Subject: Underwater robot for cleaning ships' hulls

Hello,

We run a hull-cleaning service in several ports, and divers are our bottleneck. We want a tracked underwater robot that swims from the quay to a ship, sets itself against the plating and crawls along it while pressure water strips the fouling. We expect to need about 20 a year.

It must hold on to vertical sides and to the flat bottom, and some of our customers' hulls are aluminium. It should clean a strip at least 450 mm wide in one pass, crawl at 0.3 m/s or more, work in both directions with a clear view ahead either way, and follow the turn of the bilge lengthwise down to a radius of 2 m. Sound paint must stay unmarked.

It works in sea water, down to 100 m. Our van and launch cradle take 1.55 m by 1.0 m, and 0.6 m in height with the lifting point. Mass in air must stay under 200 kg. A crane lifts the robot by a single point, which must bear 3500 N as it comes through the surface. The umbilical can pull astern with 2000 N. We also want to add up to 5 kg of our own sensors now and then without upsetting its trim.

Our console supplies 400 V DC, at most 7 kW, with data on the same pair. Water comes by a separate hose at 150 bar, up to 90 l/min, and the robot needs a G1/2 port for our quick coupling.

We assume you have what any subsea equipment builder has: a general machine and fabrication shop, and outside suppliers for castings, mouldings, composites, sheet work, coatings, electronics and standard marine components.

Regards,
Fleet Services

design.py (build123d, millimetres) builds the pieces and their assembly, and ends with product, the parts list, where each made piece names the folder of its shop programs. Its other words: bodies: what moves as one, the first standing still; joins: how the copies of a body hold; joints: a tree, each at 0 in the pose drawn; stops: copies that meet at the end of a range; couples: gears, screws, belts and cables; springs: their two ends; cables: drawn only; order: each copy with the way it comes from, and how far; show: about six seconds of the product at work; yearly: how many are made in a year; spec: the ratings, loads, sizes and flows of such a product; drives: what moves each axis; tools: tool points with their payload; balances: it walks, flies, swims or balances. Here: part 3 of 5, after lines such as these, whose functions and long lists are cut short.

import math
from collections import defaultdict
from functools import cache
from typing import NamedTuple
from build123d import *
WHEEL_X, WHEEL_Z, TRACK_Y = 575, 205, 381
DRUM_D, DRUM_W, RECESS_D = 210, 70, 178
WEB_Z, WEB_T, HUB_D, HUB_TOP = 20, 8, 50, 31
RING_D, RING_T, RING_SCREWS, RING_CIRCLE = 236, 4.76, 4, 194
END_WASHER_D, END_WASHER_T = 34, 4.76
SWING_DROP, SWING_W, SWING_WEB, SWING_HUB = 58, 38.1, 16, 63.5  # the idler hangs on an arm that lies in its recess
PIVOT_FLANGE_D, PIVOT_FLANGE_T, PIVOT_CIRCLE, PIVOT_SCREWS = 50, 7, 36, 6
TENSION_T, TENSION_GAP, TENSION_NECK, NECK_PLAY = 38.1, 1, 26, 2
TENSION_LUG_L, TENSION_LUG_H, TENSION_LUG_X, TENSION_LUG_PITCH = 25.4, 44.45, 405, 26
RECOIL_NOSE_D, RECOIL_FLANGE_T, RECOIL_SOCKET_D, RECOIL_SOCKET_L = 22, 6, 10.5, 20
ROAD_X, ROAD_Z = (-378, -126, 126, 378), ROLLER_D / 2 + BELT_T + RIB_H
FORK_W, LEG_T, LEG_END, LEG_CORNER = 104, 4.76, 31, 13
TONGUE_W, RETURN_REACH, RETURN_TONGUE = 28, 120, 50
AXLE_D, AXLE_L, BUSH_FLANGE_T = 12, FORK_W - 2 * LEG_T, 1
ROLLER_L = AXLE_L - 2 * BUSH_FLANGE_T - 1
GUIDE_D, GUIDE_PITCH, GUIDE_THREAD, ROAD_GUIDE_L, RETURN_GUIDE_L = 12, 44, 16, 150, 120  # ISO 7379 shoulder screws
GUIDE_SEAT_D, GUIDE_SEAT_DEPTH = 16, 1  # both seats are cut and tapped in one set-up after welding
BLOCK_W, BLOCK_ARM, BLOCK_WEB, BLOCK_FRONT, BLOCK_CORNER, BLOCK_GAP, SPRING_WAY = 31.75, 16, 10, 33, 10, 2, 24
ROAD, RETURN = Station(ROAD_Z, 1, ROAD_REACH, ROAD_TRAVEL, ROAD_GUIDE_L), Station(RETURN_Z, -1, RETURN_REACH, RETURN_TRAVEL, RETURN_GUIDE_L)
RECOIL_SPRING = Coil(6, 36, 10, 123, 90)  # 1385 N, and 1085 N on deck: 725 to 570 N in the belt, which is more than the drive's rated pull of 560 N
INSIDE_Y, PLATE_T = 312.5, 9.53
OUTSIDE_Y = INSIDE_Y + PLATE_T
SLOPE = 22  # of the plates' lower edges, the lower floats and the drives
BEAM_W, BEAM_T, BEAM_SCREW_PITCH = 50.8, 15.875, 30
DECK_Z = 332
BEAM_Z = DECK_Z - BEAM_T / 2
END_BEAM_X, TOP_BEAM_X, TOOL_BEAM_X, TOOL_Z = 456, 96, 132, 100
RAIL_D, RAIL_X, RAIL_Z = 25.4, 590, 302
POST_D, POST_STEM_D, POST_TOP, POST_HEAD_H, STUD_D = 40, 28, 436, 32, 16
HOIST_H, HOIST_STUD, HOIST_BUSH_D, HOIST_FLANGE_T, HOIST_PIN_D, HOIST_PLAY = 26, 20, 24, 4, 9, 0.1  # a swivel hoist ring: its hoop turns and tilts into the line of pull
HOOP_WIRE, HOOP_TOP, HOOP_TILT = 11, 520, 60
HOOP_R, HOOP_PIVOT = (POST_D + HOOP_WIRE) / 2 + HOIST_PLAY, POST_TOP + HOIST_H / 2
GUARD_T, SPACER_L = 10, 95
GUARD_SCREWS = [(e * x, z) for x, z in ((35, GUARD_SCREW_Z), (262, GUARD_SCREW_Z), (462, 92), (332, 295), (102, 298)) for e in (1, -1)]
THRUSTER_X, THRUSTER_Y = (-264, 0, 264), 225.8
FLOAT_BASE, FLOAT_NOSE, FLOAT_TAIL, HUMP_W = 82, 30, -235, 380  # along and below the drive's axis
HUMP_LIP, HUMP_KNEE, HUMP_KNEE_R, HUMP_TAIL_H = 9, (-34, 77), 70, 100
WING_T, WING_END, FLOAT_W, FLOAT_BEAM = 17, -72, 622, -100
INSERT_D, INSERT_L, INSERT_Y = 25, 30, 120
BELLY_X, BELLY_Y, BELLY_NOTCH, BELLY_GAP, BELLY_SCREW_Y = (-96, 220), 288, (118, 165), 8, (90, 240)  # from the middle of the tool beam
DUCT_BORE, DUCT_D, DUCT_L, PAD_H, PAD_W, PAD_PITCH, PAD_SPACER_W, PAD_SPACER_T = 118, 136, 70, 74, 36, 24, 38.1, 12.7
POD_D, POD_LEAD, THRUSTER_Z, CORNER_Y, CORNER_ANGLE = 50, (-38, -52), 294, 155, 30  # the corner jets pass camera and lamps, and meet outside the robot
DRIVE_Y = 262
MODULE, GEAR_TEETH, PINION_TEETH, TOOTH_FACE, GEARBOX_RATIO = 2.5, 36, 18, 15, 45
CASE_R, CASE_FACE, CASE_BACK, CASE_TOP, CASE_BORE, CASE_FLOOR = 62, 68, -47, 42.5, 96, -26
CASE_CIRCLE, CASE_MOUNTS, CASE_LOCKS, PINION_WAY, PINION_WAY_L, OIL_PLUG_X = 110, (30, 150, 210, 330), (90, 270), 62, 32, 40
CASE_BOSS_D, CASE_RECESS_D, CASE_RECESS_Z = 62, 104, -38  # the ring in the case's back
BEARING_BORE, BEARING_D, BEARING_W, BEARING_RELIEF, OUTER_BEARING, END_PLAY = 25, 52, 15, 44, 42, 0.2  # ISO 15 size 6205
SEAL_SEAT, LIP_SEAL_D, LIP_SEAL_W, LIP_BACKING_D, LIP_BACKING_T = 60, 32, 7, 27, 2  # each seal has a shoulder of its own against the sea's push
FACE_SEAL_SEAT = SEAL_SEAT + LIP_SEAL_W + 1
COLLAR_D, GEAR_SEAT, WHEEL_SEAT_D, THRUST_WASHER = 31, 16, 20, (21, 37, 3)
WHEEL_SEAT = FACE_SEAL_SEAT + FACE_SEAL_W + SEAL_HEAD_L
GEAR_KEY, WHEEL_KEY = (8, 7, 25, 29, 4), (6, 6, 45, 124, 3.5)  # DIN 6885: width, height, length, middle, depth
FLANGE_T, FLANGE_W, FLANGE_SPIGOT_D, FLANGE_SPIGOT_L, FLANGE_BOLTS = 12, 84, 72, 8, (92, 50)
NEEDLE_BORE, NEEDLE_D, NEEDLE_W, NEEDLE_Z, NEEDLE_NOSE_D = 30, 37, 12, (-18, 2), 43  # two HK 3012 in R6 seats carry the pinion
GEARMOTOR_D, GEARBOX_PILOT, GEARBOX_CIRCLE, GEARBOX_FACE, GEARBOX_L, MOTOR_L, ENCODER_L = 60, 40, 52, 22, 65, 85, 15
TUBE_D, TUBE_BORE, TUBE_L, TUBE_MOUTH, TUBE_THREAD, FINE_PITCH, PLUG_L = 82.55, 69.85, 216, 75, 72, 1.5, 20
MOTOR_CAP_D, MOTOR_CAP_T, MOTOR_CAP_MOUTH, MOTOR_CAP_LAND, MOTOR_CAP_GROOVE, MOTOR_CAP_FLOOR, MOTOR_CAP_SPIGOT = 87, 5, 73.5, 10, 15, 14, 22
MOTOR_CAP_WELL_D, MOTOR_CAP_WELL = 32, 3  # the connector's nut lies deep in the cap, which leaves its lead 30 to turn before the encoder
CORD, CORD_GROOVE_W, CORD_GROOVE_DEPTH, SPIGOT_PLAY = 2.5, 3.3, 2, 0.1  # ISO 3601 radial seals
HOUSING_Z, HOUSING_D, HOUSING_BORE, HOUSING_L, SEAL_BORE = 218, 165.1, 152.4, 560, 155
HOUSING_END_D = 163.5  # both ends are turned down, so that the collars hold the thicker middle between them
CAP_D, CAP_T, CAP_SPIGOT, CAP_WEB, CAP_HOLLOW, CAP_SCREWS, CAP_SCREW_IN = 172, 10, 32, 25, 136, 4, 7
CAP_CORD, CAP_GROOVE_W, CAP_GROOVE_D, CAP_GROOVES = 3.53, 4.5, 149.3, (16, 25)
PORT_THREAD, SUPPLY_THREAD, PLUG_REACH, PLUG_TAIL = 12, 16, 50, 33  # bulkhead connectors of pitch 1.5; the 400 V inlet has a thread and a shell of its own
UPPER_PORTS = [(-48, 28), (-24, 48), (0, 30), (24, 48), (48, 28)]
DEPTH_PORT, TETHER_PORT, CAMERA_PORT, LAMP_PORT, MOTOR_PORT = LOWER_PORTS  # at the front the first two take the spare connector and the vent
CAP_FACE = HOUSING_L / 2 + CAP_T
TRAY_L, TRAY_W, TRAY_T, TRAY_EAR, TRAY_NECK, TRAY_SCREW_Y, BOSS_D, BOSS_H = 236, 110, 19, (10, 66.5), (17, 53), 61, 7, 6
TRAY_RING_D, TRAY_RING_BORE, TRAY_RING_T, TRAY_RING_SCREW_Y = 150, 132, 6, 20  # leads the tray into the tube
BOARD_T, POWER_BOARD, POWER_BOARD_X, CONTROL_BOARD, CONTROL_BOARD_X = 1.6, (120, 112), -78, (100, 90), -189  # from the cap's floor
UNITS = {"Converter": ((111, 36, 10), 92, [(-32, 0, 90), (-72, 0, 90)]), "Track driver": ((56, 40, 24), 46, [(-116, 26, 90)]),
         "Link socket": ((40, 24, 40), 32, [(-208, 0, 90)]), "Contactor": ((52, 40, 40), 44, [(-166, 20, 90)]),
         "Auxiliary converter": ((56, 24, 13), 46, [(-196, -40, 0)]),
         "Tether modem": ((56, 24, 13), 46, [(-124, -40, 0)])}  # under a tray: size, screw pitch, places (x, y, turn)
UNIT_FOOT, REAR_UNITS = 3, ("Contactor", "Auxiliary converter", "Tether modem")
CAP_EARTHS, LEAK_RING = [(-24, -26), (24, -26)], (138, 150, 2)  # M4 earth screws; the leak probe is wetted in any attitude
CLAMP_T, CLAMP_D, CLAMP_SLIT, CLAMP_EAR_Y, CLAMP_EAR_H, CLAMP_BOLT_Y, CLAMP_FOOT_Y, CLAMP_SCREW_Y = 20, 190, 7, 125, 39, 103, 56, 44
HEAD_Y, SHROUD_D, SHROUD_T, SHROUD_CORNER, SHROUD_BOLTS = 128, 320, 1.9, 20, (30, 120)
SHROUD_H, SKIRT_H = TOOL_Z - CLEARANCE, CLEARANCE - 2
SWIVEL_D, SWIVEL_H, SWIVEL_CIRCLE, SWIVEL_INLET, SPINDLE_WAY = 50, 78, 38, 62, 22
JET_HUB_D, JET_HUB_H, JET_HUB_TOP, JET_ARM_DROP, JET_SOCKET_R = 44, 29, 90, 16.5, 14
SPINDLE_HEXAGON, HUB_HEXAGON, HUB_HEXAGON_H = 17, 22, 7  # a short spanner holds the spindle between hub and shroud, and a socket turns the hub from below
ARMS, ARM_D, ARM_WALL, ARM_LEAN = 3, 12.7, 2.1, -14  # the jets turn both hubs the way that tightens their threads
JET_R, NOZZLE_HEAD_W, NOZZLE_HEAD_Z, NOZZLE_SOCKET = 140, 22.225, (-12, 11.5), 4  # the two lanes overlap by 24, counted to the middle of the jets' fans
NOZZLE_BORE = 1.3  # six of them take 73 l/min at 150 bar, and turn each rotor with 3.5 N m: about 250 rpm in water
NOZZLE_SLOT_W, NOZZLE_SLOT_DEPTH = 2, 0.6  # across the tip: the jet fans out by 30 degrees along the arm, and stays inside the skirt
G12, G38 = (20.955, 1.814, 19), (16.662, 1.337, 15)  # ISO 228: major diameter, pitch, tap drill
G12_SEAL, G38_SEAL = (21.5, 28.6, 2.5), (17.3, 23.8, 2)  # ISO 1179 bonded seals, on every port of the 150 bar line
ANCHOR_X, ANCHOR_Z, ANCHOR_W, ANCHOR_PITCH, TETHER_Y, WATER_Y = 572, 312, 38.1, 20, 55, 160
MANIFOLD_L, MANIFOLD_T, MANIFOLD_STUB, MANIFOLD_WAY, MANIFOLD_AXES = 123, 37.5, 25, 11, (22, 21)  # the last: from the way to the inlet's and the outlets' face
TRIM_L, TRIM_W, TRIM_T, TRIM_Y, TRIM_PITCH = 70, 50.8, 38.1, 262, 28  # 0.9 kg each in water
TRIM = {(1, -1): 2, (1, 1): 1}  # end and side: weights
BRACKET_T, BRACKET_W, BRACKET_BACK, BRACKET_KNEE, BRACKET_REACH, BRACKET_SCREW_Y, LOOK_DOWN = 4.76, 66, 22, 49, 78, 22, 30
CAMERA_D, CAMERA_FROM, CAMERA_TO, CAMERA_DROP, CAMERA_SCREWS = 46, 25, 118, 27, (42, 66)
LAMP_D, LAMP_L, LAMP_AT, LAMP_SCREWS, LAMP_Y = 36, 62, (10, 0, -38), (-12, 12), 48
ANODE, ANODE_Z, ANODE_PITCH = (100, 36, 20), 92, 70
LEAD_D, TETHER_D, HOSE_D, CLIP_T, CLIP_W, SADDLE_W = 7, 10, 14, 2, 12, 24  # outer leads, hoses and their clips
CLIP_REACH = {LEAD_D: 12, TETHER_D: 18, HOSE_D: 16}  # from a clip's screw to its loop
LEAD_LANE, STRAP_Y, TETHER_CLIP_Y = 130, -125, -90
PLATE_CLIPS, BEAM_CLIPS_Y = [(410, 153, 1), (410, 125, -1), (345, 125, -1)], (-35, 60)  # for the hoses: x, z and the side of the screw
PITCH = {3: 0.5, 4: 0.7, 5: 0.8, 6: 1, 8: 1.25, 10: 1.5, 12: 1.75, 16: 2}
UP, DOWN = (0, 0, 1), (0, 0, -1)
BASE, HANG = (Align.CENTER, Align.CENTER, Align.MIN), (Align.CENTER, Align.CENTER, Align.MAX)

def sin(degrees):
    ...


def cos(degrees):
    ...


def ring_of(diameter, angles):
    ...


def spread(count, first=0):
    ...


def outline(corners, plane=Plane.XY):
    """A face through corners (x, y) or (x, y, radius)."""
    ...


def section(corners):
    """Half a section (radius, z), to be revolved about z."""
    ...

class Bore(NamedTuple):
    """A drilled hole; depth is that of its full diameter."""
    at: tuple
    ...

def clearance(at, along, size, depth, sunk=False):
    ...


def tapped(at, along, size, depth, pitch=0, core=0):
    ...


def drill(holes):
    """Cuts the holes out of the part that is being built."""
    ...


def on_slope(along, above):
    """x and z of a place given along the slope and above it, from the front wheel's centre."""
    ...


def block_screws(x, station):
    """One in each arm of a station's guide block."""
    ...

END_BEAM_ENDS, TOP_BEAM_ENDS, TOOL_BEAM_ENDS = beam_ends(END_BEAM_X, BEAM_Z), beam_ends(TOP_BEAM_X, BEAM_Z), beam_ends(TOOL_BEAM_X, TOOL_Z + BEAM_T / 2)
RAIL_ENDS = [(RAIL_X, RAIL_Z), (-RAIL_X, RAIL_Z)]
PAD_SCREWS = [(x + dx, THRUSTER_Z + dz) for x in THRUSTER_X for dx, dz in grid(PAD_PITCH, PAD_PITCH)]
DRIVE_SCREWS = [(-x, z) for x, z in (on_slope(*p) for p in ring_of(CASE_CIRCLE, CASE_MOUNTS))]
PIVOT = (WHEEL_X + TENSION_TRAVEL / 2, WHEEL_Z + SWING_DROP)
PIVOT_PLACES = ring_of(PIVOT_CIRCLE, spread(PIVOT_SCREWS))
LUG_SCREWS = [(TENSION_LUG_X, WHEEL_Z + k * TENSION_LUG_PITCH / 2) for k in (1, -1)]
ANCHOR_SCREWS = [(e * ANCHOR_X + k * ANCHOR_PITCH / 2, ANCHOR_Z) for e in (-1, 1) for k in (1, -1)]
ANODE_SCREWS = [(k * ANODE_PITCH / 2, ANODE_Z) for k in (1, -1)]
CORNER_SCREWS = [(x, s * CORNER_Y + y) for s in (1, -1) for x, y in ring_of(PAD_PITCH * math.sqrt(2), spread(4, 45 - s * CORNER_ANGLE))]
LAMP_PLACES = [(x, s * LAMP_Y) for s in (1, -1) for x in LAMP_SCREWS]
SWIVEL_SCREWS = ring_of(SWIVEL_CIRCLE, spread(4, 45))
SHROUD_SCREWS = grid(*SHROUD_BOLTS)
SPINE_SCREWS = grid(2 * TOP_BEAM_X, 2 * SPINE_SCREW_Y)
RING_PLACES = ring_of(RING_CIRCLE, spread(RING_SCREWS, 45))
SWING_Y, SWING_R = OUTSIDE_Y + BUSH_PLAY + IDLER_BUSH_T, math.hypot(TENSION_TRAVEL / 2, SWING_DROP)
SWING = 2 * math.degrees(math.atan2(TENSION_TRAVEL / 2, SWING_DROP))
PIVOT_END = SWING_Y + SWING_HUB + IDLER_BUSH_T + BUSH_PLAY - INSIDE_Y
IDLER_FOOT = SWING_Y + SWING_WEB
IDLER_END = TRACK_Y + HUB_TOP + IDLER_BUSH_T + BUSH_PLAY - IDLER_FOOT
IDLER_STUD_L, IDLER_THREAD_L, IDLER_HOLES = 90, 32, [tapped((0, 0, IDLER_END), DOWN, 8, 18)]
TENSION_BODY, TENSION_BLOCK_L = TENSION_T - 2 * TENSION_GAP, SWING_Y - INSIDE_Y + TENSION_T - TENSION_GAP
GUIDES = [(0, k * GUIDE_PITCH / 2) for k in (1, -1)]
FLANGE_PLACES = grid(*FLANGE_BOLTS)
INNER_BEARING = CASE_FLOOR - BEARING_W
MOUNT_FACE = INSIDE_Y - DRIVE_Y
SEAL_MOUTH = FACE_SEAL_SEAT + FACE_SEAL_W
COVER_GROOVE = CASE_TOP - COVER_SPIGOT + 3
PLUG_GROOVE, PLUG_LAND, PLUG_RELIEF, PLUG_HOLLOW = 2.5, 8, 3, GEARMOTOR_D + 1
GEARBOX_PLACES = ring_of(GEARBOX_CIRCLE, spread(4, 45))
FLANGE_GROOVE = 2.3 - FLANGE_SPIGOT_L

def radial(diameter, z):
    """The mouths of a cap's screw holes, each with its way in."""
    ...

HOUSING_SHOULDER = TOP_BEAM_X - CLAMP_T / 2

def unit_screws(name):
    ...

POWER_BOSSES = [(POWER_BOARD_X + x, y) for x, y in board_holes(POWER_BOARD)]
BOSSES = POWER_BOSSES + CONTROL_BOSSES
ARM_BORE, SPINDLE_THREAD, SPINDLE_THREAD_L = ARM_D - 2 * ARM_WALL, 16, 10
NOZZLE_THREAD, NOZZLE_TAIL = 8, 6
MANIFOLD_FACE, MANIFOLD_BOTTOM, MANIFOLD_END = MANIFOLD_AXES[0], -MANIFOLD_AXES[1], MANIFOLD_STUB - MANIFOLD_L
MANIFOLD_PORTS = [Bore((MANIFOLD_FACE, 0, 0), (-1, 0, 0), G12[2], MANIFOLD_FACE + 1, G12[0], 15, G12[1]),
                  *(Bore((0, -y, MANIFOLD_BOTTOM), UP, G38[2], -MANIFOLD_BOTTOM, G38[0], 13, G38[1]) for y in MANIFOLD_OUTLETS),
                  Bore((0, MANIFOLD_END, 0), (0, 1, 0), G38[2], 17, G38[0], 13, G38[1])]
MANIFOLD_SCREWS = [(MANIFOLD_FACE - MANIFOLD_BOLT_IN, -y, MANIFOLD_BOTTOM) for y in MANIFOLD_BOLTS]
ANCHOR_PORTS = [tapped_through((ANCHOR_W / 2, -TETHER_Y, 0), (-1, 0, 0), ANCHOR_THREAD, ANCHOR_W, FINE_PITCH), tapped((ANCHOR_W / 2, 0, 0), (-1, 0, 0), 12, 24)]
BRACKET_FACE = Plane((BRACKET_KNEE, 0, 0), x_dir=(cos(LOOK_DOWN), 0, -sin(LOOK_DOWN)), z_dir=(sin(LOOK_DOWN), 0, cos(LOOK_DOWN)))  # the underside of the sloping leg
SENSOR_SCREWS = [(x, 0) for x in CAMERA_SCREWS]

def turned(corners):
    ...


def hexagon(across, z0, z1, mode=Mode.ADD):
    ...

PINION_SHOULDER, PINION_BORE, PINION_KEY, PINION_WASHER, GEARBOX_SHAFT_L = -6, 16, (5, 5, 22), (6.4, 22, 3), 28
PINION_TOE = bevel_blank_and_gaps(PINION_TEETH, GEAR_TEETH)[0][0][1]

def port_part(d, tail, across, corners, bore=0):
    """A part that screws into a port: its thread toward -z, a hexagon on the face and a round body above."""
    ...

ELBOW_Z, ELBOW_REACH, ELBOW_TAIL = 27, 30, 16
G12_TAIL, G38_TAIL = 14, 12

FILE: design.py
@cache
def make_port_plug():
    return port_part(G38[0], G38_TAIL, 24, [(11, 7), (10, 8)])


@cache
def make_nozzle():
    """Its fan spreads along x."""
    with BuildPart() as nozzle:
        add(port_part(NOZZLE_THREAD, NOZZLE_TAIL, 11, [(4.5, 7), (3.5, 8)], bore=NOZZLE_BORE))
        with Locations((0, 0, 8)):
            Box(NOZZLE_THREAD + 2, NOZZLE_SLOT_W, NOZZLE_SLOT_DEPTH, align=HANG, mode=Mode.SUBTRACT)
    return nozzle.part


SPINDLE_SHOULDER = JET_HUB_TOP - TOOL_Z - BEAM_T
SWIVEL_HOLES = [*(tapped((x, y, 0), UP, 5, 14) for x, y in SWIVEL_SCREWS), Bore((-SWIVEL_D / 2, 0, SWIVEL_INLET), (1, 0, 0), 10, SWIVEL_D / 2, G38[0], 13, G38[1])]


@cache
def make_swivel_body():
    r = SWIVEL_D / 2
    with BuildPart() as body:
        revolve(section([(9.05, 0), (r, 0), (r, SWIVEL_H - 2), (r - 2, SWIVEL_H), (0, SWIVEL_H), (0, SWIVEL_INLET + 5), (5, SWIVEL_INLET + 5), (5, 34.05), (13.05, 34.05), (13.05, 9.95), (9.05, 9.95)]), Axis.Z)
        with Locations(Plane((-r, 0, SWIVEL_INLET), z_dir=(1, 0, 0))):
            Cylinder(13, 8, align=BASE)
        drill(SWIVEL_HOLES)
    return body.part


@cache
def make_swivel_spindle():
    r, end = SPINDLE_THREAD / 2, SPINDLE_SHOULDER - SPINDLE_THREAD_L
    with BuildPart() as spindle:
        revolve(section([(0, end), (r - 0.8, end), (r, end + 0.8), (r, 1 - BEAM_T), (9, 1 - BEAM_T), (9, 10), (13, 10), (13, 34), (0, 34)]), Axis.Z)
        hexagon(SPINDLE_HEXAGON, SPINDLE_SHOULDER, 1 - BEAM_T)
        Cylinder(5, 2 * SWIVEL_H, mode=Mode.SUBTRACT)
    return spindle.part


@cache
def make_skirt_brush():
    r, wall = SHROUD_D / 2, SHROUD_D / 2 - SHROUD_T
    return turned([(r, -10), (r + 2, -10), (r + 2, 4), (r + 0.5, 4), (r + 3, SKIRT_H), (wall - 2, SKIRT_H), (wall - 0.5, 4), (wall - 2, 4), (wall - 2, -10), (wall, -10), (wall, 0), (r, 0)])


def sensor_can(diameter, start, end):
    """Half the section of a camera's or lamp's own pressure can, with its gland and bezel."""
    r = diameter / 2
    return section([(0, start - 10), (5, start - 10), (5, start), (r - 2, start), (r - 2, end - 14), (r, end - 14), (r, end - 1), (r - 1, end), (r - 5, end), (r - 6, end - 2), (0, end - 2)])


CAMERA_HOLES = [Bore((x, 0, 0), DOWN, 3.3, 8.5, 4, 8, PITCH[4]) for x in CAMERA_SCREWS]


@cache
def make_camera():
    with BuildPart() as can:
        revolve(Plane((0, 0, -CAMERA_DROP), z_dir=(1, 0, 0)) * sensor_can(CAMERA_D, CAMERA_FROM, CAMERA_TO), Axis((0, 0, -CAMERA_DROP), (1, 0, 0)))
        with Locations((sum(CAMERA_SCREWS) / 2, 0, 0)):
            Box(CAMERA_SCREWS[1] - CAMERA_SCREWS[0] + 10, 14, CAMERA_DROP - CAMERA_D / 2 + 8, align=HANG)
        drill(CAMERA_HOLES)
    return can.part


@cache
def make_camera_window():
    return turned([(0, 0), (CAMERA_D / 2 - 6, 0), (CAMERA_D / 2 - 6, 1), (8, 4, 20), (0, 4)])


LAMP_AXIS, LAMP_HOLES = Plane(LAMP_AT, z_dir=BRACKET_FACE.x_dir), [tapped((x, 0, 0), DOWN, 5, 11) for x in LAMP_SCREWS]


@cache
def make_lamp():
    """On a slanted foot."""
    with BuildPart() as can:
        revolve(LAMP_AXIS * sensor_can(LAMP_D, -LAMP_L / 2, LAMP_L / 2), Axis(LAMP_AT, LAMP_AXIS.z_dir))
        extrude(outline([(-17, 0), (17, 0), (17, LAMP_AT[2]), (-8, -25), (-17, -16)], Plane.XZ), 7, both=True)
        drill(LAMP_HOLES)
    return can.part


@cache
def make_unit(name):
    """A potted electrical unit on a foot plate with two screw holes."""
    (length, width, height), pitch, _ = UNITS[name]
    with BuildPart() as unit:
        Box(length, width, height, align=BASE)
        with Locations([(k * (pitch / 2 + 6), 0, UNIT_FOOT) for k in (1, -1)]):
            Box(20, 8, height, align=BASE, mode=Mode.SUBTRACT)
        drill([clearance((k * pitch / 2, 0, 0), UP, 3, UNIT_FOOT) for k in (1, -1)])
    return unit.part


def loop_r(d):
    return d / 2 + 0.1 + CLIP_T


@cache
def make_clip(d):
    """A P-clip, from the foot of its screw; the cable runs along x."""
    r, reach = loop_r(d), CLIP_REACH[d]
    with BuildPart() as clip:
        with BuildSketch(Plane.YZ):
            with Locations((-6, 0)):
                Rectangle(reach + 6, CLIP_T, align=(Align.MIN, Align.MIN))
            with Locations((reach, r)):
                Circle(r)
                Circle(r - CLIP_T, mode=Mode.SUBTRACT)
        extrude(amount=CLIP_W / 2, both=True)
        drill([clearance((0, 0, 0), UP, 5, CLIP_T)])
    return clip.part


SADDLE_Z = loop_r(LEAD_D) + 1


@cache
def make_lead_saddle():
    with BuildPart() as saddle:
        with BuildSketch(Plane.YZ):
            with Locations((0, SADDLE_Z)):
                Circle(loop_r(LEAD_D))
                Circle(loop_r(LEAD_D) - CLIP_T, mode=Mode.SUBTRACT)
        extrude(amount=CLIP_W / 4, both=True)
        Box(SADDLE_W, SADDLE_W, CLIP_T, align=BASE)
    return saddle.part


@cache
def make_hoist_bolt():
    """With its bush, between whose flanges the swivel turns."""
    stud, bush, flange, neck = STUD_D / 2, HOIST_BUSH_D / 2, POST_D / 2 - 2, HOIST_H - HOIST_FLANGE_T
    with BuildPart() as bolt:
        revolve(section([(0, -HOIST_STUD), (stud - 1, -HOIST_STUD), (stud, 1 - HOIST_STUD), (stud, 0), (flange, 0), (flange, HOIST_FLANGE_T), (bush, HOIST_FLANGE_T),
                         (bush, neck), (flange, neck), (flange, HOIST_H - 2), (flange - 2, HOIST_H), (0, HOIST_H)]), Axis.Z)
        hexagon(14, HOIST_H - 10, HOIST_H, Mode.SUBTRACT)
    return bolt.part


@cache
def make_hoist_swivel():
    height = HOIST_H - 2 * (HOIST_FLANGE_T + HOIST_PLAY)
    with BuildPart() as swivel:
        Cylinder(POST_D / 2, height)
        Cylinder(HOIST_PIN_D / 2 + HOIST_PLAY / 2, 2 * POST_D, rotation=(90, 0, 0), mode=Mode.SUBTRACT)
        Cylinder(HOIST_BUSH_D / 2 + HOIST_PLAY / 2, height, mode=Mode.SUBTRACT)
    return swivel.part


@cache
def make_lifting_hoop():
    """From the axis of its two pins."""
    leg, foot = HOOP_TOP - HOOP_WIRE / 2 - HOOP_R - HOOP_PIVOT, -HOOP_WIRE
    with BuildPart() as hoop:
        with BuildLine(Plane.YZ):
            Line((-HOOP_R, foot), (-HOOP_R, leg))
            ThreePointArc((-HOOP_R, leg), (0, leg + HOOP_R), (HOOP_R, leg))
            Line((HOOP_R, leg), (HOOP_R, foot))
        with BuildSketch(Plane((0, -HOOP_R, foot))):
            Circle(HOOP_WIRE / 2)
        sweep()
        with Locations([Plane((0, s * HOOP_R, 0), z_dir=(0, s, 0)) for s in (1, -1)]):
            Cylinder(HOIST_PIN_D / 2, HOOP_R - HOIST_BUSH_D / 2 - 1, align=HANG)
    return hoop.part


EYE_THREAD, EYE_STUD = 12, 20.5  # DIN 580


@cache
def make_towing_eye():
    r = EYE_THREAD / 2
    with BuildPart() as eye:
        revolve(section([(0, -EYE_STUD), (r - 1, -EYE_STUD), (r, 1 - EYE_STUD), (r, 0), (15, 0), (15, 5), (10, 9), (0, 9)]), Axis.Z)
        with Locations((0, 0, 27)):
            Torus(21, 6, rotation=(90, 0, 0))
    return eye.part


@cache
def make_anode():
    with BuildPart() as anode:
        with BuildSketch():
            RectangleRounded(*ANODE[:2], 8)
        extrude(amount=ANODE[2], taper=8)
        drill([clearance((k * ANODE_PITCH / 2, 0, 0), UP, 6, ANODE[2]) for k in (1, -1)])
    return anode.part


# ================================================================ where every copy stands, and how it gets there
PLACES, BODIES = defaultdict(list), defaultdict(list, frame=[])
ORDER, JOINS, JOINTS, STOPS, COUPLES, SPRINGS, DRIVES, CABLES = [], [], [], [], [], [], [], []
SIDES = {-1: "right", 1: "left"}
ENDS = {1: "front", -1: "rear"}
SCREWS = {  # all A4 stainless; jointing paste on those that go into aluminium without thread lock
    "Frame screw": ("ISO7380", 8, 25), "Bonding screw": ("ISO4017", 8, 25), "Spine screw": ("ISO10642", 8, 30), "Clamp screw": ("ISO10642", 6, 30), "Clamp bolt": ("ISO4762", 6, 50),
    "Cap screw": ("ISO7380", 5, 12), "Tray screw": ("ISO4762", 5, 20), "Board screw": ("ISO4762", 3, 8), "Block screw": ("ISO4762", 6, 30), "Axle screw, thread lock": ("ISO7380", 6, 16),
    "Mounting screw": ("ISO4762", 6, 25), "Case screw": ("ISO10642", 6, 20), "Gearbox screw, thread lock": ("ISO4762", 5, 40), "Pinion screw, thread lock": ("ISO7380", 6, 35),
    "Thruster screw, thread lock": ("ISO4762", 5, 30), "Pad screw, thread lock": ("ISO10642", 5, 25), "Ring screw, thread lock": ("ISO10642", 5, 16),
    "End screw, thread lock": ("ISO7380", 8, 20), "Jack screw": ("ISO4017", 10, 110), "Sensor screw": ("ISO7380", 4, 10), "Trim screw": ("ISO4762", 8, 50),
    "Long trim screw": ("ISO4762", 8, 90), "Cover screw": ("ISO4762", 10, 100), "Oil plug": ("ISO7380", 8, 12), "Earth screw": ("ISO4762", 4, 8)}


def frame(origin, z=UP, x=None):
    return Location(Plane(origin, x_dir=x, z_dir=z))


def point(place, x=0, y=0, z=0):
    return tuple(round(v, 3) for v in (place * Pos(x, y, z)).position)


def way(place, x=0, y=0, z=1):
    return tuple(round(v, 6) for v in (place * Pos(x, y, z)).position - place.position)


def put(piece, place, body="frame"):
    PLACES[piece].append(place)
    BODIES[body].append(name := f"{piece}-{len(PLACES[piece])}")
    return name


def fit(steps, piece, places, travel=30, source=None, body="frame", **words):
    """Places copies, and adds the steps that bring them in: from source, or along their own z."""
    names, ways = [], defaultdict(list)
    for place in places:
        names.append(put(piece, place, body))
        ways[source or way(place)].append(names[-1])
    steps += [{"put": copies, "from": direction, "travel": travel, **words} for direction, copies in ways.items()]
    return names


def screw(steps, piece, places, body="frame"):
    return fit(steps, piece, places, SCREWS[piece][2] + 1, body=body)


def approach(source, travel):
    """One straight way in, or a list of moves from the place outward."""
    return {"path": source} if isinstance(source, list) else {"from": source, "travel": travel}


def unit(steps, parts, source, travel=0):
    """The parts of one bought unit, as (piece, place, body), go in together."""
    names = [put(*part) for part in parts]
    steps.append({"put": names, **approach(source, travel)})
    return names


def group(steps, name, inner, source, travel):
    steps += [{"group": name, "steps": inner}, {"put": ["@" + name], **approach(source, travel)}]


def hinge(name, on, at, axis, **words):
    JOINTS.append({"name": name, "type": "hinge", "on": on, "moves": name, "at": at, "axis": axis, **words})


def outside(s, places, lift=0):
    """Places (x, z) on the outer face of a side plate, looking outward."""
    return [frame((x, s * (OUTSIDE_Y + lift), z), (0, s, 0), (1, 0, 0)) for x, z in places]


def inside(s, places, lift=0):
    return [frame((x, s * (INSIDE_Y - lift), z), (0, -s, 0), (1, 0, 0)) for x, z in places]


def handed(s, places):
    """Places (x, z) of the right side plate, on either side."""
    return [(-s * x, z) for x, z in places]


def end_frame(e):
    return Rot(0, 0, 90 - 90 * e)


FLIP, AFT = Rot(180, 0, 0), end_frame(-1)


LUG_T, SERRATED_T = 1, 0.8


def bond(steps, s, places):
    """The washers' teeth cut through the side plate's anodising."""
    fit(steps, "Serrated washer", outside(s, places), 5)
    screw(steps, "Bonding screw", outside(s, places, SERRATED_T))


def clip(steps, piece, places):
    fit(steps, piece, places, 15)
    screw(steps, "Cap screw", [place * Pos(0, 0, CLIP_T) for place in places])


def sealed(steps, piece, places, seal="Port seal", sizes=G38_SEAL):
    """Screws fittings into their ports, each on a bonded seal."""
    fit(steps, seal, places, 5)
    fit(steps, piece, [place * Pos(0, 0, sizes[2]) for place in places], 16)


def loop(place, d):
    """Where a cable passes through the clip at that place."""
    return point(place, 0, CLIP_REACH[d], loop_r(d))


TETHER_CLIP = AFT * frame((END_BEAM_X, TETHER_CLIP_Y, DECK_Z - BEAM_T), DOWN, (-1, 0, 0))
ANCHOR = AFT * Pos(ANCHOR_X, 0, ANCHOR_Z)
MANIFOLD = ANCHOR * Pos(ANCHOR_W / 2 - MANIFOLD_FACE, -WATER_Y, -ANCHOR_W / 2 - MANIFOLD_T - MANIFOLD_BOTTOM)
HOSE_CLIPS = [frame((-x, INSIDE_Y, z + side * CLIP_REACH[HOSE_D]), (0, -1, 0), (-side, 0, 0)) for x, z, side in PLATE_CLIPS]
FLOOR_CLIPS = [AFT * frame((TOOL_BEAM_X + CLIP_REACH[HOSE_D], y, TOOL_Z + BEAM_T), UP, (0, 1, 0)) for y in BEAM_CLIPS_Y]
LEAD_CLIP = Pos(TOP_BEAM_X, LEAD_LANE - CLIP_REACH[LEAD_D], HOUSING_Z + CLAMP_EAR_H / 2)


def build_frame():
    right = frame((0, -INSIDE_Y, 0), (0, -1, 0), (1, 0, 0))
    fit(ORDER, "Side plate", [AFT * right], source=UP)
    for piece, x, z in (("End beam", END_BEAM_X, BEAM_Z), ("Top beam", TOP_BEAM_X, BEAM_Z)):
        fit(ORDER, piece, [end_frame(e) * Pos(x, 0, z) for e in ENDS], source=(0, -1, 0))
    fit(ORDER, "End rail", [Pos(RAIL_X, 0, RAIL_Z)], source=(0, -1, 0))
    fit(ORDER, "Tether anchor", [ANCHOR], source=(0, -1, 0))
    for s in (1, -1):
        if s < 0:
            fit(ORDER, "Side plate", [right])
        screw(ORDER, "Frame screw", outside(s, END_BEAM_ENDS + RAIL_ENDS[:1]))
        bond(ORDER, s, TOP_BEAM_ENDS + ANCHOR_SCREWS[:2])
    clip(ORDER, "Hose clip", HOSE_CLIPS)
    clip(ORDER, "Tether clip", [TETHER_CLIP])
    eye = []
    spine, = fit(eye, "Spine", [Pos(0, 0, DECK_Z + BEAM_T / 2)])
    post, = fit(eye, "Lifting post", [Pos(0, 0, DECK_Z + BEAM_T)])
    JOINS.append([post, spine, "weld"])  # TIG, round the post's foot and its tenon
    group(ORDER, "lifting eye", eye, UP, 40)
    screw(ORDER, "Spine screw", [Pos(x, y, DECK_Z + BEAM_T) for x, y in SPINE_SCREWS])
    pivot = Pos(0, 0, HOOP_PIVOT)
    unit(ORDER, [("Hoist bolt", Pos(0, 0, POST_TOP), "frame"), ("Hoist swivel", pivot, "hoist swivel"), ("Lifting hoop", pivot, "lifting hoop")], UP, HOIST_STUD + 2)
    hinge("hoist swivel", "frame", point(pivot), UP, holds_by="hand")
    hinge("lifting hoop", "hoist swivel", point(pivot), (0, 1, 0), range=[-HOOP_TILT, HOOP_TILT], holds_by="hand")


def cap_frame(e):
    return frame((e * CAP_FACE, 0, HOUSING_Z), (e, 0, 0), (0, e, 0))


def tray_frame(e):
    return end_frame(e) * Pos(CAP_FACE - CAP_WEB, 0, HOUSING_Z)


def cap_screws(diameter, z):
    return [frame(at, -Vector(along)) for at, along in radial(diameter, z)]


BOARD_Z = TRAY_T / 2 + BOSS_H
STRAP_SCREW, STRAP_END = 2, Pos(TOP_BEAM_X, STRAP_Y, DECK_Z - BEAM_T) * FLIP


def build_housing_end(e):
    """Cap and tray are wired on the bench; only the coiled link lead is plugged in at the tube's mouth."""
    at, floor, rear, steps, tray = cap_frame(e), tray_frame(e), e < 0, [], []
    lid, = fit(steps, "Housing cap", [at])
    fit(steps, "Housing O-ring", [at * Pos(0, 0, -CAP_T - z) for z in CAP_GROOVES], source=(-e, 0, 0), in_place="opened")
    for piece, ports in (("Connector", [*UPPER_PORTS, LAMP_PORT]), ("Drive connector", [MOTOR_PORT]), ("Signal connector", [CAMERA_PORT] + [DEPTH_PORT] * (not rear)), ("Supply connector", [TETHER_PORT] * rear)):
        fit(steps, piece, [at * Pos(*p) for p in ports], PLUG_TAIL + 2)
    fit(steps, "Depth sensor" if rear else "Vent plug", [at * Pos(*(DEPTH_PORT if rear else TETHER_PORT))], PLUG_TAIL + 2)
    lugs = [at * Pos(*p, -CAP_WEB) * FLIP for p in CAP_EARTHS[:1 + rear]]
    fit(steps, "Earth lug", lugs, 5)
    screw(steps, "Earth screw", [lug * Pos(0, 0, LUG_T) for lug in lugs])
    JOINS.append([*fit(steps, "Leak probe", [at * Pos(0, 0, -CAP_T - CAP_SPIGOT) * FLIP]), lid, "glue"])
    fit(tray, "Tray", [floor])
    for name in (n for n in UNITS if rear or n not in REAR_UNITS):
        fit(tray, name, [floor * Pos(x, y, -TRAY_T / 2) * Rot(0, 0, turn) * FLIP for x, y, turn in UNITS[name][2]])
        screw(tray, "Board screw", [floor * Pos(x, y, -TRAY_T / 2 - UNIT_FOOT) * FLIP for x, y in unit_screws(name)])
    fit(tray, "Power board", [floor * Pos(POWER_BOARD_X, 0, BOARD_Z)])
    if rear:
        fit(tray, "Control board", [floor * Pos(CONTROL_BOARD_X, 0, BOARD_Z) * Rot(0, 0, 90)])
    screw(tray, "Board screw", [floor * Pos(x, y, BOARD_Z + BOARD_T) for x, y in (BOSSES if rear else POWER_BOSSES)])
    group(steps, f"{ENDS[e]} tray", tray, (-e, 0, 0), 30)
    screw(steps, "Tray screw", [floor * frame((-TRAY_EAR[0], s * TRAY_SCREW_Y, 0), (-1, 0, 0)) for s in SIDES])
    ring = floor * frame((-TRAY_L, 0, 0), (-1, 0, 0), (0, 1, 0))
    fit(steps, "Tray ring", [ring])
    screw(steps, "Tray screw", [ring * Pos(s * TRAY_RING_SCREW_Y, 0, TRAY_RING_T) for s in SIDES])
    return steps


def build_housing():
    """For service the cover comes off, a spanner takes the top beams' screws out from above, and the housing lifts out by the eye with both beams."""
    can = []
    tube, = fit(can, "Housing tube", [frame((0, 0, HOUSING_Z), (1, 0, 0), (0, 1, 0))])
    for collar in fit(can, "Housing clamp", [cap_frame(e) * Pos(0, 0, HOUSING_SHOULDER - CAP_FACE) for e in ENDS], HOUSING_L / 2 - HOUSING_SHOULDER + 5):
        JOINS.append([collar, tube, "clamp"])
    for e in reversed(ENDS):
        group(can, f"{ENDS[e]} cap", build_housing_end(e), (e, 0, 0), HOUSING_L / 2)
        seats = [cap_frame(e) * seat for seat in cap_screws(HOUSING_END_D, -CAP_T - CAP_SCREW_IN)]
        fit(can, "Bonding lug", [seats[STRAP_SCREW]], 5)  # joins cap and tube, and by its strap the frame and the anodes
        screw(can, "Cap screw", [seat * Pos(0, 0, LUG_T * (k == STRAP_SCREW)) for k, seat in enumerate(seats)])
    ears = [(e * TOP_BEAM_X, e * CLAMP_BOLT_Y) for e in ENDS]
    screw(can, "Clamp bolt", [Pos(x, y, HOUSING_Z - CLAMP_EAR_H / 2) * FLIP for x, y in ears])
    fit(can, "Clamp nut", [Pos(x, y, HOUSING_Z + CLAMP_EAR_H / 2) for x, y in ears], 12)
    clip(can, "Cable clip", [end_frame(e) * LEAD_CLIP for e in ENDS])
    group(ORDER, "pressure housing", can, DOWN, 300)
    screw(ORDER, "Clamp screw", [Pos(e * TOP_BEAM_X, s * CLAMP_SCREW_Y, DECK_Z) for e in ENDS for s in SIDES])
    fit(ORDER, "Bonding lug", [end_frame(e) * STRAP_END for e in ENDS], 5)
    screw(ORDER, "Cap screw", [end_frame(e) * STRAP_END * Pos(0, 0, LUG_T) for e in ENDS])


def swivel_frame(e):
    """Both inlets face the rear."""
    return Pos(e * TOOL_BEAM_X, -e * HEAD_Y, TOOL_Z + BEAM_T)


MOTOR_SADDLE = frame((276, 125, TOOL_Z + BEAM_T), UP, (0, 1, 0))


def build_cleaning_head(e):
    name, at, head, rotor = f"{ENDS[e]} jet rotor", swivel_frame(e), [], []
    floor, belly = end_frame(e) * Pos(TOOL_BEAM_X, 0, TOOL_Z), []
    fit(head, "Tool beam", [floor * Pos(0, 0, BEAM_T / 2)])
    foam, = fit(belly, "Belly float", [floor])
    for insert in fit(belly, "Float insert", [floor * Pos(0, y) * FLIP for y in BELLY_SCREW_Y], 50, UP):
        JOINS.append([insert, foam, "glue"])
    JOINS.append([*fit(belly, "Lead saddle", [end_frame(e) * MOTOR_SADDLE], 10), foam, "glue"])
    group(head, f"{ENDS[e]} belly float", belly, DOWN, 25)
    screw(head, "Spine screw", [floor * Pos(0, y, BEAM_T) for y in BELLY_SCREW_Y])
    if e < 0:
        clip(head, "Hose clip", FLOOR_CLIPS)
    unit(head, [("Swivel body", at, "frame"), ("Swivel spindle", at, name)], UP, 45)
    sealed(head, "Hose end", [at * frame((-SWIVEL_D / 2, 0, SWIVEL_INLET), (-1, 0, 0))])
    under = at * Pos(0, 0, -BEAM_T) * FLIP
    screw(head, "Pad screw, thread lock", [under * Pos(x, y) for x, y in SWIVEL_SCREWS])
    shroud, = fit(head, "Shroud", [under])
    screw(head, "Axle screw, thread lock", [under * Pos(x, y, SHROUD_T) for x, y in SHROUD_SCREWS])
    skirt, = fit(head, "Skirt brush", [under * Pos(0, 0, SHROUD_H)])
    JOINS.append([skirt, shroud, "clamp"])
    top = at * Pos(0, 0, SPINDLE_SHOULDER)
    hub, = fit(rotor, "Jet hub", [top], body=name)  # hub and nozzles go on with a thread sealant that hand tools undo; it also holds each nozzle's slot in line with its arm
    arms = [top * Rot(0, 0, a) * Pos(0, 0, -JET_ARM_DROP) * Rot(ARM_LEAN, 0, 0) for a in spread(ARMS)]
    for arm in arms:
        tube, = fit(rotor, "Jet arm", [arm * Pos(JET_SOCKET_R)], 12, way(arm, 1, 0, 0), name)
        tip, = fit(rotor, "Nozzle head", [arm * Pos(JET_R)], 12, way(arm, 1, 0, 0), name)
        JOINS.extend([[tube, hub, "weld"], [tip, tube, "weld"]])  # TIG socket welds, in a jig that sets the lean
    fit(rotor, "Nozzle", [arm * Pos(JET_R, 0, NOZZLE_HEAD_Z[0]) * FLIP for arm in arms], 12, body=name)
    group(head, name, rotor, DOWN, 80)
    group(ORDER, f"{ENDS[e]} cleaning head", head, DOWN, 200)
    hinge(name, "frame", point(at), UP, holds_by="load")


def station_frame(s, x, station):
    return frame((x, s * TRACK_Y, station.z), (0, 0, station.sense), (s * station.sense, 0, 0))


def mount_guide_block(s, x, station, number):
    """Gives its stop, and a bush that a guide screw's head comes to rest on."""
    road, steps = station is ROAD, []
    near = station_frame(s, x, station) * Pos(0, 0, station.block_start)
    far = near * Pos(0, 0, station.block_h)
    block, = fit(steps, "Guide block" if road else "Return guide block", [near])
    bushes = [bush for piece, p in zip(("Guide bush", "Floating bush"), GUIDES) for bush in fit(steps, piece, [far * Pos(*p), near * Pos(*p) * FLIP], 20)]
    JOINS.extend([bush, block, "press"] for bush in bushes)
    stop, = fit(steps, "Road stop" if road else "Return stop", [far * Pos(0, 0, -BLOCK_ARM) * FLIP], station.room)
    screw(steps, "Block screw", [far])
    group(ORDER, f"{SIDES[s]} {'road' if road else 'return'} guide {number}", steps, (0, s, 0), 30)
    screw(ORDER, "Frame screw", inside(s, block_screws(x, station)))
    return stop, bushes[0]


def build_station(s, x, station, number, stop, bush):
    road, sign, reach, seat = station is ROAD, station.sense, station.reach, station.seat
    which = "Road" if road else "Return"
    slide, name = (f"{SIDES[s]} {which.lower()} {what} {number}" for what in ("carrier", "roller"))
    at = station_frame(s, x, station)
    axis, out, back = at * Rot(-90, 0, 0), (0, s * 130, 0), (0, 0, -sign)
    fork, wheel = [], []
    bridge, = fit(fork, "Fork bridge", [at * Pos(0, 0, reach)], body=slide)
    for piece, y in ((f"{which} leg", FORK_W / 2), (f"{which} inner leg", LEG_T - FORK_W / 2)):
        JOINS.append([*fit(fork, piece, [at * Pos(0, y, 0) * Rot(90, 0, 0)], 60, back, slide), bridge, "weld"])  # TIG
    roller, = fit(wheel, "Roller", [axis], body=name)
    for copy in fit(wheel, "Roller bush", [axis * turn * Pos(0, 0, ROLLER_L / 2) for turn in (Pos(), FLIP)], 20, body=name):
        JOINS.append([copy, roller, "press"])
    fit(wheel, "Roller axle", [axis], AXLE_L + 5, body=slide)
    group(fork, name, wheel, back, 90)
    fit(fork, "Axle washer", [axis * Pos(0, 0, FORK_W / 2)], 5, body=slide)
    screw(fork, "Axle screw, thread lock", [axis * Pos(0, 0, FORK_W / 2 + 1.6), axis * FLIP * Pos(0, 0, FORK_W / 2)], slide)
    spring, = fit(ORDER, "End spring" if abs(x) == ROAD_X[-1] else f"{which} spring", [at * Pos(0, 0, seat)], station.room, back)
    group(ORDER, slide, fork, [(0, s * 6, 0), (0, 0, -sign * RETURN_TONGUE), out], 0)
    guides = fit(ORDER, "Guide screw" if road else "Return guide screw", [at * Pos(*p, seat - GUIDE_SEAT_DEPTH + station.guide) for p in GUIDES], station.guide + GUIDE_THREAD + 1, body=slide)
    nuts = [put("Guide nut", at * Pos(*p, reach) * FLIP, slide) for p in GUIDES]  # they lengthen the bridge's short threads, and lock them
    ORDER.append({"put": nuts, "path": [(0, 0, -sign * 12), (math.copysign(40, x if abs(x) > ROAD_X[2] else -x), 0, 0), out]})
    JOINTS.append({"name": slide, "type": "slide", "on": "frame", "moves": slide, "at": point(at, *GUIDES[0], station.block_start), "axis": (0, 0, sign), "range": [0, station.travel]})
    STOPS.extend([{"joint": slide, "at": 0, "between": [guides[0], bush]}, {"joint": slide, "at": station.travel, "between": [bridge, stop]}])
    SPRINGS.append({"copy": spring, "from": ["frame", point(at, 0, 0, seat + station.room)], "to": [slide, point(at, 0, 0, seat)]})
    hinge(name, slide, point(at), (0, 1, 0))
    return name, roller


def drive_frame(s):
    """The left drive stands at the front and the right one at the rear, so that the robot floats level."""
    return frame((s * WHEEL_X, s * DRIVE_Y, WHEEL_Z), (0, s, 0), (s * cos(SLOPE), 0, sin(SLOPE)))


def motor_frame(s):
    """At the joint between gear case and motor flange, z toward the motor's far end."""
    return drive_frame(s) * frame((-CASE_FACE, 0, 0), (-1, 0, 0), (0, 1, 0))


def elbow_frame(s):
    return motor_frame(s) * Pos(0, 0, FLANGE_T + TUBE_L + MOTOR_CAP_T) * Rot(0, 0, 90)


def shaft_frame(s):
    """The output shaft stands with its keys level."""
    return drive_frame(s) * Rot(0, 0, SLOPE)

def build_drive(s):
    at, back, shaft_at = drive_frame(s), motor_frame(s), shaft_frame(s)
    track, pinion_body, rotor_body = f"{SIDES[s]} track", f"{SIDES[s]} pinion", f"{SIDES[s]} motor rotor"
    out, rearward, forward, inward = way(at), way(back), way(back, 0, 0, -1), way(at, 0, 0, -1)
    motor, shaft, cover, cap, drive = [], [], [], [], []
    flange, = fit(motor, "Motor flange", [back])
    for z, source in zip(NEEDLE_Z, (forward, rearward)):
        JOINS.append([*fit(motor, "Needle bearing", [back * Pos(0, 0, z)], 35, source), flange, "press"])
    fit(motor, "Flange O-ring", [back * Pos(0, 0, FLANGE_GROOVE + CORD_GROOVE_W / 2)], source=forward, in_place="opened")
    fit(motor, "Tube O-ring", [back * Pos(0, 0, FLANGE_T + PLUG_GROOVE + CORD_GROOVE_W / 2)], in_place="opened")
    face = back * Pos(0, 0, GEARBOX_FACE)
    pinion_at = at * frame((0, 0, 0), (-1, 0, 0), UP) * Rot(0, 0, -SLOPE * GEAR_TEETH / PINION_TEETH)
    _, output, stator, rotor, _ = unit(motor, [("Gearbox case", face, "frame"), ("Gearbox output", pinion_at * Pos(0, 0, CASE_FACE + GEARBOX_FACE), pinion_body),
                                               ("Motor stator", face, "frame"), ("Motor rotor", face, rotor_body), ("Motor encoder", face, "frame")], rearward, 70)
    screw(motor, "Gearbox screw, thread lock", [back * Pos(x, y, -FLANGE_SPIGOT_L) * FLIP for x, y in GEARBOX_PLACES])
    pinion, = fit(motor, "Bevel pinion", [pinion_at], 45, forward, pinion_body)
    toe = pinion_at * Pos(0, 0, PINION_TOE) * FLIP
    fit(motor, "Pinion washer", [toe], 5, body=pinion_body)
    screw(motor, "Pinion screw, thread lock", [toe * Pos(0, 0, PINION_WASHER[2])], pinion_body)
    axle, = fit(shaft, "Output shaft", [shaft_at], body=track)
    fit(shaft, "Gear key", [shaft_at * Pos(BEARING_BORE / 2 - GEAR_KEY[4], 0, GEAR_KEY[3])], 10, way(shaft_at, 1, 0, 0), track)
    gear, = fit(shaft, "Bevel gear", [shaft_at], 140, body=track)
    rings = [unit(shaft, [("Bearing inner ring", at * Pos(0, 0, z), track), ("Bearing outer ring", at * Pos(0, 0, z), "frame")], source, travel)
             for z, source, travel in ((INNER_BEARING, inward, 20), (OUTER_BEARING, out, 115))]
    JOINS.extend([inner, axle, "press"] for inner, _ in rings)
    lid, = fit(cover, "Bearing cover", [at])
    fit(cover, "Case O-ring", [at * Pos(0, 0, COVER_GROOVE + CORD_GROOVE_W / 2)], source=inward, in_place="opened")
    JOINS.append([*fit(cover, "Lip seal", [at * Pos(0, 0, SEAL_SEAT)], 45), lid, "press"])
    cap_at = back * Pos(0, 0, FLANGE_T + TUBE_L) * FLIP
    fit(cap, "Motor cap", [cap_at])
    fit(cap, "Flange O-ring", [cap_at * Pos(0, 0, MOTOR_CAP_GROOVE + CORD_GROOVE_W / 2)], in_place="opened")
    fit(cap, "Motor connector", [elbow_frame(s)], ELBOW_TAIL + 2)
    fit(cap, "Connector nut", [cap_at * Pos(0, 0, MOTOR_CAP_WELL)], 22)
    case, = fit(drive, "Gear case", [at])
    JOINS.extend([outer, seat, "glue"] for (_, outer), seat in zip(rings, (case, lid)))  # they slide in on a medium bearing retainer, which keeps them from creeping in the aluminium
    group(drive, f"{SIDES[s]} gearmotor", motor, rearward, 50)
    screw(drive, "Mounting screw", [back * Pos(x, y, FLANGE_T) for x, y in FLANGE_PLACES])
    group(drive, f"{SIDES[s]} output shaft", shaft, out, 100)
    group(drive, f"{SIDES[s]} bearing cover", cover, out, 125)
    screw(drive, "Case screw", [at * Pos(x, y, MOUNT_FACE) for x, y in ring_of(CASE_CIRCLE, CASE_LOCKS)])
    seat, head = unit(drive, [("Face seal", at * Pos(0, 0, FACE_SEAL_SEAT), "frame"), ("Face seal head", at * Pos(0, 0, SEAL_MOUTH), track)], out, 90)
    JOINS.extend([[seat, lid, "press"], [head, axle, "press"]])
    fit(drive, "Thrust washer", [at * Pos(0, 0, WHEEL_SEAT)], 60, body=track)
    filler = at * Pos(OIL_PLUG_X, 0, CASE_RECESS_Z) * FLIP  # the gearbox is set on flange sealant, which keeps the oil from the motor
    fit(drive, "Plug seal", [filler], 5)
    screw(drive, "Oil plug", [filler * Pos(0, 0, 1)])
    fit(drive, "Motor tube", [back * Pos(0, 0, FLANGE_T)], TUBE_L)
    group(drive, f"{SIDES[s]} motor cap", cap, rearward, 30)
    screw(drive, "Cap screw", [back * seat for seat in cap_screws(TUBE_D, FLANGE_T + TUBE_L - MOTOR_CAP_LAND / 2)])
    group(ORDER, f"{SIDES[s]} drive", drive, inward, 105)
    screw(ORDER, "Block screw", outside(s, handed(s, DRIVE_SCREWS)))
    hinge(track, "frame", point(at), (0, 1, 0))
    hinge(pinion_body, "frame", point(face), rearward)
    hinge(rotor_body, "frame", point(face, 0, 0, GEARBOX_L), rearward)
    COUPLES.append({"follows": pinion_body, "drive": track, "ratio": -s * GEAR_TEETH / PINION_TEETH, "between": [pinion, gear]})
    COUPLES.append({"follows": rotor_body, "drive": pinion_body, "ratio": GEARBOX_RATIO, "between": [rotor, output], "unit": True})
    DRIVES.append({"joint": track, "by": [stator, rotor], "rated": 60, "peak": 90, "speed": 200})


def build_idler_arm(s):
    # With the belt on, the jack screw is run in until the recoil seat's nose meets the block; the belt's pull holds the arm there.
    # As the belt stretches the screw follows it, and the block is set square again under its nut
    name, out, steps, lug = f"{SIDES[s]} idler arm", (0, s, 0), [], []
    (x, z), (axle_x, _) = handed(s, [PIVOT, (WHEEL_X, WHEEL_Z)])
    pin = frame((x, s * INSIDE_Y, z), out, (1, 0, 0))
    fit(ORDER, "Idler pivot", [pin], PIVOT_END + 2, (0, -s, 0))
    screw(ORDER, "Ring screw, thread lock", [pin * Pos(*p, -PIVOT_FLANGE_T) * FLIP for p in PIVOT_PLACES])
    at, axle = frame((x, s * SWING_Y, z), out, (axle_x - x, 0, -SWING_DROP)), frame((axle_x, s * IDLER_FOOT, WHEEL_Z), out, (1, 0, 0))
    arm, = fit(steps, "Idler arm", [at], body=name)
    for bush in fit(steps, "Idler bush", [at * Pos(0, 0, SWING_HUB), at * FLIP], body=name):
        JOINS.append([bush, arm, "press"])
    fit(steps, "Idler axle", [axle], IDLER_STUD_L + 2, body=name)
    group(ORDER, name, steps, out, IDLER_STUD_L)
    fit(ORDER, "End washer", [pin * Pos(0, 0, PIVOT_END)])
    screw(ORDER, "End screw, thread lock", [pin * Pos(0, 0, PIVOT_END + END_WASHER_T)])
    foot = axle * Pos(0, 0, -SWING_WEB - TENSION_BLOCK_L)
    block, = fit(ORDER, "Tension block", [foot], IDLER_STUD_L, (0, -s, 0), name)
    fit(ORDER, "Stud washer", [foot * FLIP], body=name)
    fit(ORDER, "Stud nut", [foot * FLIP * Pos(0, 0, 3)], body=name)
    line = frame((0, s * (INSIDE_Y - TENSION_T / 2), WHEEL_Z), (-s, 0, 0), UP)
    seat_z = WHEEL_X - TENSION_T / 2 - RECOIL_SPRING.fitted
    fit(lug, "Tension lug", inside(s, handed(s, [(TENSION_LUG_X, WHEEL_Z)]), TENSION_T / 2))
    fit(lug, "Jack nut", [line * Pos(0, 0, TENSION_LUG_X - TENSION_LUG_L / 2) * FLIP])
    screw(lug, "Jack screw", [line * Pos(0, 0, seat_z - RECOIL_FLANGE_T + RECOIL_SOCKET_L - SCREWS["Jack screw"][2]) * FLIP])
    seat, = fit(lug, "Recoil seat", [line * Pos(0, 0, seat_z)])
    spring, = fit(lug, "Recoil spring", [line * Pos(0, 0, seat_z)], RECOIL_SPRING.fitted)
    group(ORDER, f"{SIDES[s]} tensioner", lug, (0, -s, 0), 60)
    screw(ORDER, "Frame screw", outside(s, handed(s, LUG_SCREWS)))
    hinge(name, "frame", point(at), out, range=[0, SWING], holds_by="load")
    STOPS.extend([{"joint": name, "at": 0, "between": [block, seat]}, {"joint": name, "at": SWING, "between": [block, f"Side plate-{1 if s > 0 else 2}"]}])
    SPRINGS.append({"copy": spring, "from": ["frame", point(line, 0, 0, seat_z)], "to": [name, point(line, 0, 0, seat_z + RECOIL_SPRING.fitted)]})


def build_wheel(s, e):
    name = f"{SIDES[s]} {'track' if e == s else 'idler'}"
    at, steps = frame((e * WHEEL_X, s * TRACK_Y, WHEEL_Z), (0, s, 0), (e, 0, 0)), []
    wheel, = fit(steps, "Sprocket" if e == s else "Idler", [at], body=name)
    faces = [at * turn * Pos(0, 0, DRUM_W / 2) for turn in (Pos(), FLIP)]
    fit(steps, "Flange ring", faces, body=name)
    screw(steps, "Ring screw, thread lock", [face * Pos(x, y, RING_T) for face in faces for x, y in RING_PLACES], name)
    if e == s:
        fit(ORDER, "Wheel key", [shaft_frame(s) * Pos(WHEEL_SEAT_D / 2 - WHEEL_KEY[4], 0, WHEEL_KEY[3])], 10, (s, 0, 0), name)
    else:
        for bush in fit(steps, "Idler bush", [at * Pos(0, 0, HUB_TOP), faces[1]], body=name):
            JOINS.append([bush, wheel, "press"])
        hinge(name, f"{name} arm", point(at), (0, 1, 0))
    group(ORDER, f"{SIDES[s]} {ENDS[e]} wheel", steps, (0, s, 0), 90)
    seat, body = (at * Pos(0, 0, HUB_TOP), name) if e == s else (at * Pos(0, 0, IDLER_END + IDLER_FOOT - TRACK_Y), f"{name} arm")
    fit(ORDER, "End washer", [seat], body=body)
    screw(ORDER, "End screw, thread lock", [seat * Pos(0, 0, END_WASHER_T)], body)
    return wheel


def build_track(s, rollers):
    side = SIDES[s]
    sprocket, idler = build_wheel(s, s), build_wheel(s, -s)
    belt, = fit(ORDER, "Track", [frame((0, s * TRACK_Y, 0), (0, -s, 0), (s, 0, 0))], 100, (0, s, 0), in_place="wound")
    COUPLES.extend({"follows": joint, "drive": f"{side} track", "between": [copy, sprocket], "belt": belt} for joint, copy in [(f"{side} idler", idler), *rollers])
    fit(ORDER, "Guard spacer", outside(s, GUARD_SCREWS), 100)
    fit(ORDER, "Guard", [frame((0, s * (OUTSIDE_Y + SPACER_L), 0), (0, s, 0), (-s, 0, 0))], 40)
    screw(ORDER, "Case screw", outside(s, GUARD_SCREWS, SPACER_L + GUARD_T))


def vertical_frame(x, s):
    return frame((x, s * THRUSTER_Y, THRUSTER_Z), UP, (0, s, 0))


def corner_frame(e, s):
    return end_frame(e) * frame((END_BEAM_X, s * CORNER_Y, DECK_Z - BEAM_T - PAD_H), (cos(CORNER_ANGLE), -s * sin(CORNER_ANGLE), 0), UP)


AHEAD = {}  # the way that each propeller turns to drive the water out of its duct's tail


def mount_thruster(name, at, hand, source, travel=0):
    pair = unit(ORDER, [("Thruster", at, "frame"), ("Right hand propeller" if hand > 0 else "Left hand propeller", at, name)], source, travel)
    hinge(name, "frame", point(at), way(at))
    AHEAD[name] = -hand
    DRIVES.append({"joint": name, "by": pair, "rated": 1.1, "peak": 1.3, "speed": 21600})


def build_thrusters():
    for s in SIDES:
        for k, x in enumerate(THRUSTER_X):
            fit(ORDER, "Thruster spacer", inside(s, [(x, THRUSTER_Z)]))
            mount_thruster(f"{SIDES[s]} vertical thruster {k + 1}", vertical_frame(x, s), s * (-1) ** k, UP, 140)
        screw(ORDER, "Thruster screw, thread lock", outside(s, PAD_SCREWS))
    for e in ENDS:
        for s in SIDES:
            mount_thruster(f"{ENDS[e]} {SIDES[e * s]} thruster", corner_frame(e, s), s, [(0, 0, -20), (0, -e * s * 45, 0), (0, 0, -230)])
        screw(ORDER, "Pad screw, thread lock", [end_frame(e) * Pos(END_BEAM_X + x, y, DECK_Z) for x, y in CORNER_SCREWS])


def bracket_frame(e):
    return end_frame(e) * Pos(END_BEAM_X, 0, DECK_Z - BEAM_T - BRACKET_T)


def lamp_frame(e, s):
    return end_frame(e) * Pos(END_BEAM_X, s * LAMP_Y, DECK_Z - BEAM_T)


def build_sensors(e):
    at, steps = bracket_frame(e), []
    face, below = at * Location(BRACKET_FACE), way(at * Location(BRACKET_FACE), 0, 0, -1)
    fit(steps, "Sensor bracket", [at])
    unit(steps, [("Camera", face, "frame"), ("Camera window", face * frame((CAMERA_TO - 2, 0, -CAMERA_DROP), (1, 0, 0)), "frame")], below, 20)
    screw(steps, "Sensor screw", [face * Pos(x, y, BRACKET_T) for x, y in SENSOR_SCREWS])
    group(ORDER, f"{ENDS[e]} sensors", steps, DOWN, 40)
    screw(ORDER, "Axle screw, thread lock", [at * Pos(0, s * BRACKET_SCREW_Y) * FLIP for s in SIDES])
    fit(ORDER, "Lamp", [lamp_frame(e, s) for s in SIDES], 60, DOWN)
    screw(ORDER, "Pad screw, thread lock", [end_frame(e) * Pos(END_BEAM_X + x, y, DECK_Z) for x, y in LAMP_PLACES])


def build_fittings():
    def ports(place, holes):
        return [place * frame(h.at, -Vector(h.along), UP if h.along[2] == 0 else None) for h in holes]

    manifold, (socket, eye), (inlet, *outlets, end) = [], ports(ANCHOR, ANCHOR_PORTS), ports(MANIFOLD, MANIFOLD_PORTS)
    fit(ORDER, "Tether socket", [socket], ANCHOR_W + 6)
    fit(ORDER, "Towing eye", [eye])
    fit(manifold, "Manifold", [MANIFOLD])
    sealed(manifold, "Water coupling", [inlet], "Inlet seal", G12_SEAL)
    sealed(manifold, "Hose end", outlets)
    sealed(manifold, "Port plug", [end])
    group(ORDER, "manifold", manifold, (-1, 0, 0), 120)
    screw(ORDER, "Clamp bolt", [MANIFOLD * Pos(*at) * FLIP for at in MANIFOLD_SCREWS])
    for s in SIDES:
        fit(ORDER, "Anode", inside(s, [(0, ANODE_Z)]))  # its screws join it to the plate's bare threads
        screw(ORDER, "Block screw", inside(s, ANODE_SCREWS, ANODE[2]))


def build_trim():
    for (e, s), count in TRIM.items():
        for k in range(1, count + 1):
            under = Pos(e * END_BEAM_X, s * TRIM_Y, DECK_Z - BEAM_T - k * TRIM_T)
            unit(ORDER, [("Trim weight", under, "frame")], [(0, 0, -2), (-e * 90, 0, 0), (0, 0, 200)])
        screw(ORDER, "Trim screw" if count == 1 else "Long trim screw", [under * Pos(k * TRIM_PITCH / 2, 0) * FLIP for k in (1, -1)])


def float_frame(e):
    x, z = on_slope(0, -FLOAT_BASE)
    return end_frame(e) * Pos(x, 0, z) * Rot(0, -SLOPE, 0)


def hump_saddle(e, s, along=-172, y=130):
    """On the lower float's back, under a corner thruster's lead."""
    fall = math.atan2(HUMP_TAIL_H - HUMP_KNEE[1], HUMP_KNEE[0] - FLOAT_TAIL)
    return float_frame(e) * frame((along, s * y, HUMP_TAIL_H - (along - FLOAT_TAIL) * math.tan(fall)), (math.sin(fall), 0, math.cos(fall)), (0, 1, 0))


def build_lower_float(e):
    at, steps = float_frame(e), []
    below = way(at, 0, 0, -1)
    foam, = fit(steps, "Lower float", [at])
    for insert in fit(steps, "Float insert", [at * Pos(FLOAT_BEAM, s * INSERT_Y, BEAM_T) for s in SIDES], 50, below):
        JOINS.append([insert, foam, "glue"])
    JOINS.extend([saddle, foam, "glue"] for saddle in fit(steps, "Lead saddle", [hump_saddle(e, s) for s in SIDES], 10))
    fit(steps, "Float beam", [at * Pos(FLOAT_BEAM, 0, BEAM_T / 2)], 20, below)
    screw(steps, "Spine screw", [at * Pos(FLOAT_BEAM, s * INSERT_Y) * FLIP for s in SIDES])
    group(ORDER, f"{ENDS[e]} float", steps, below, 120)
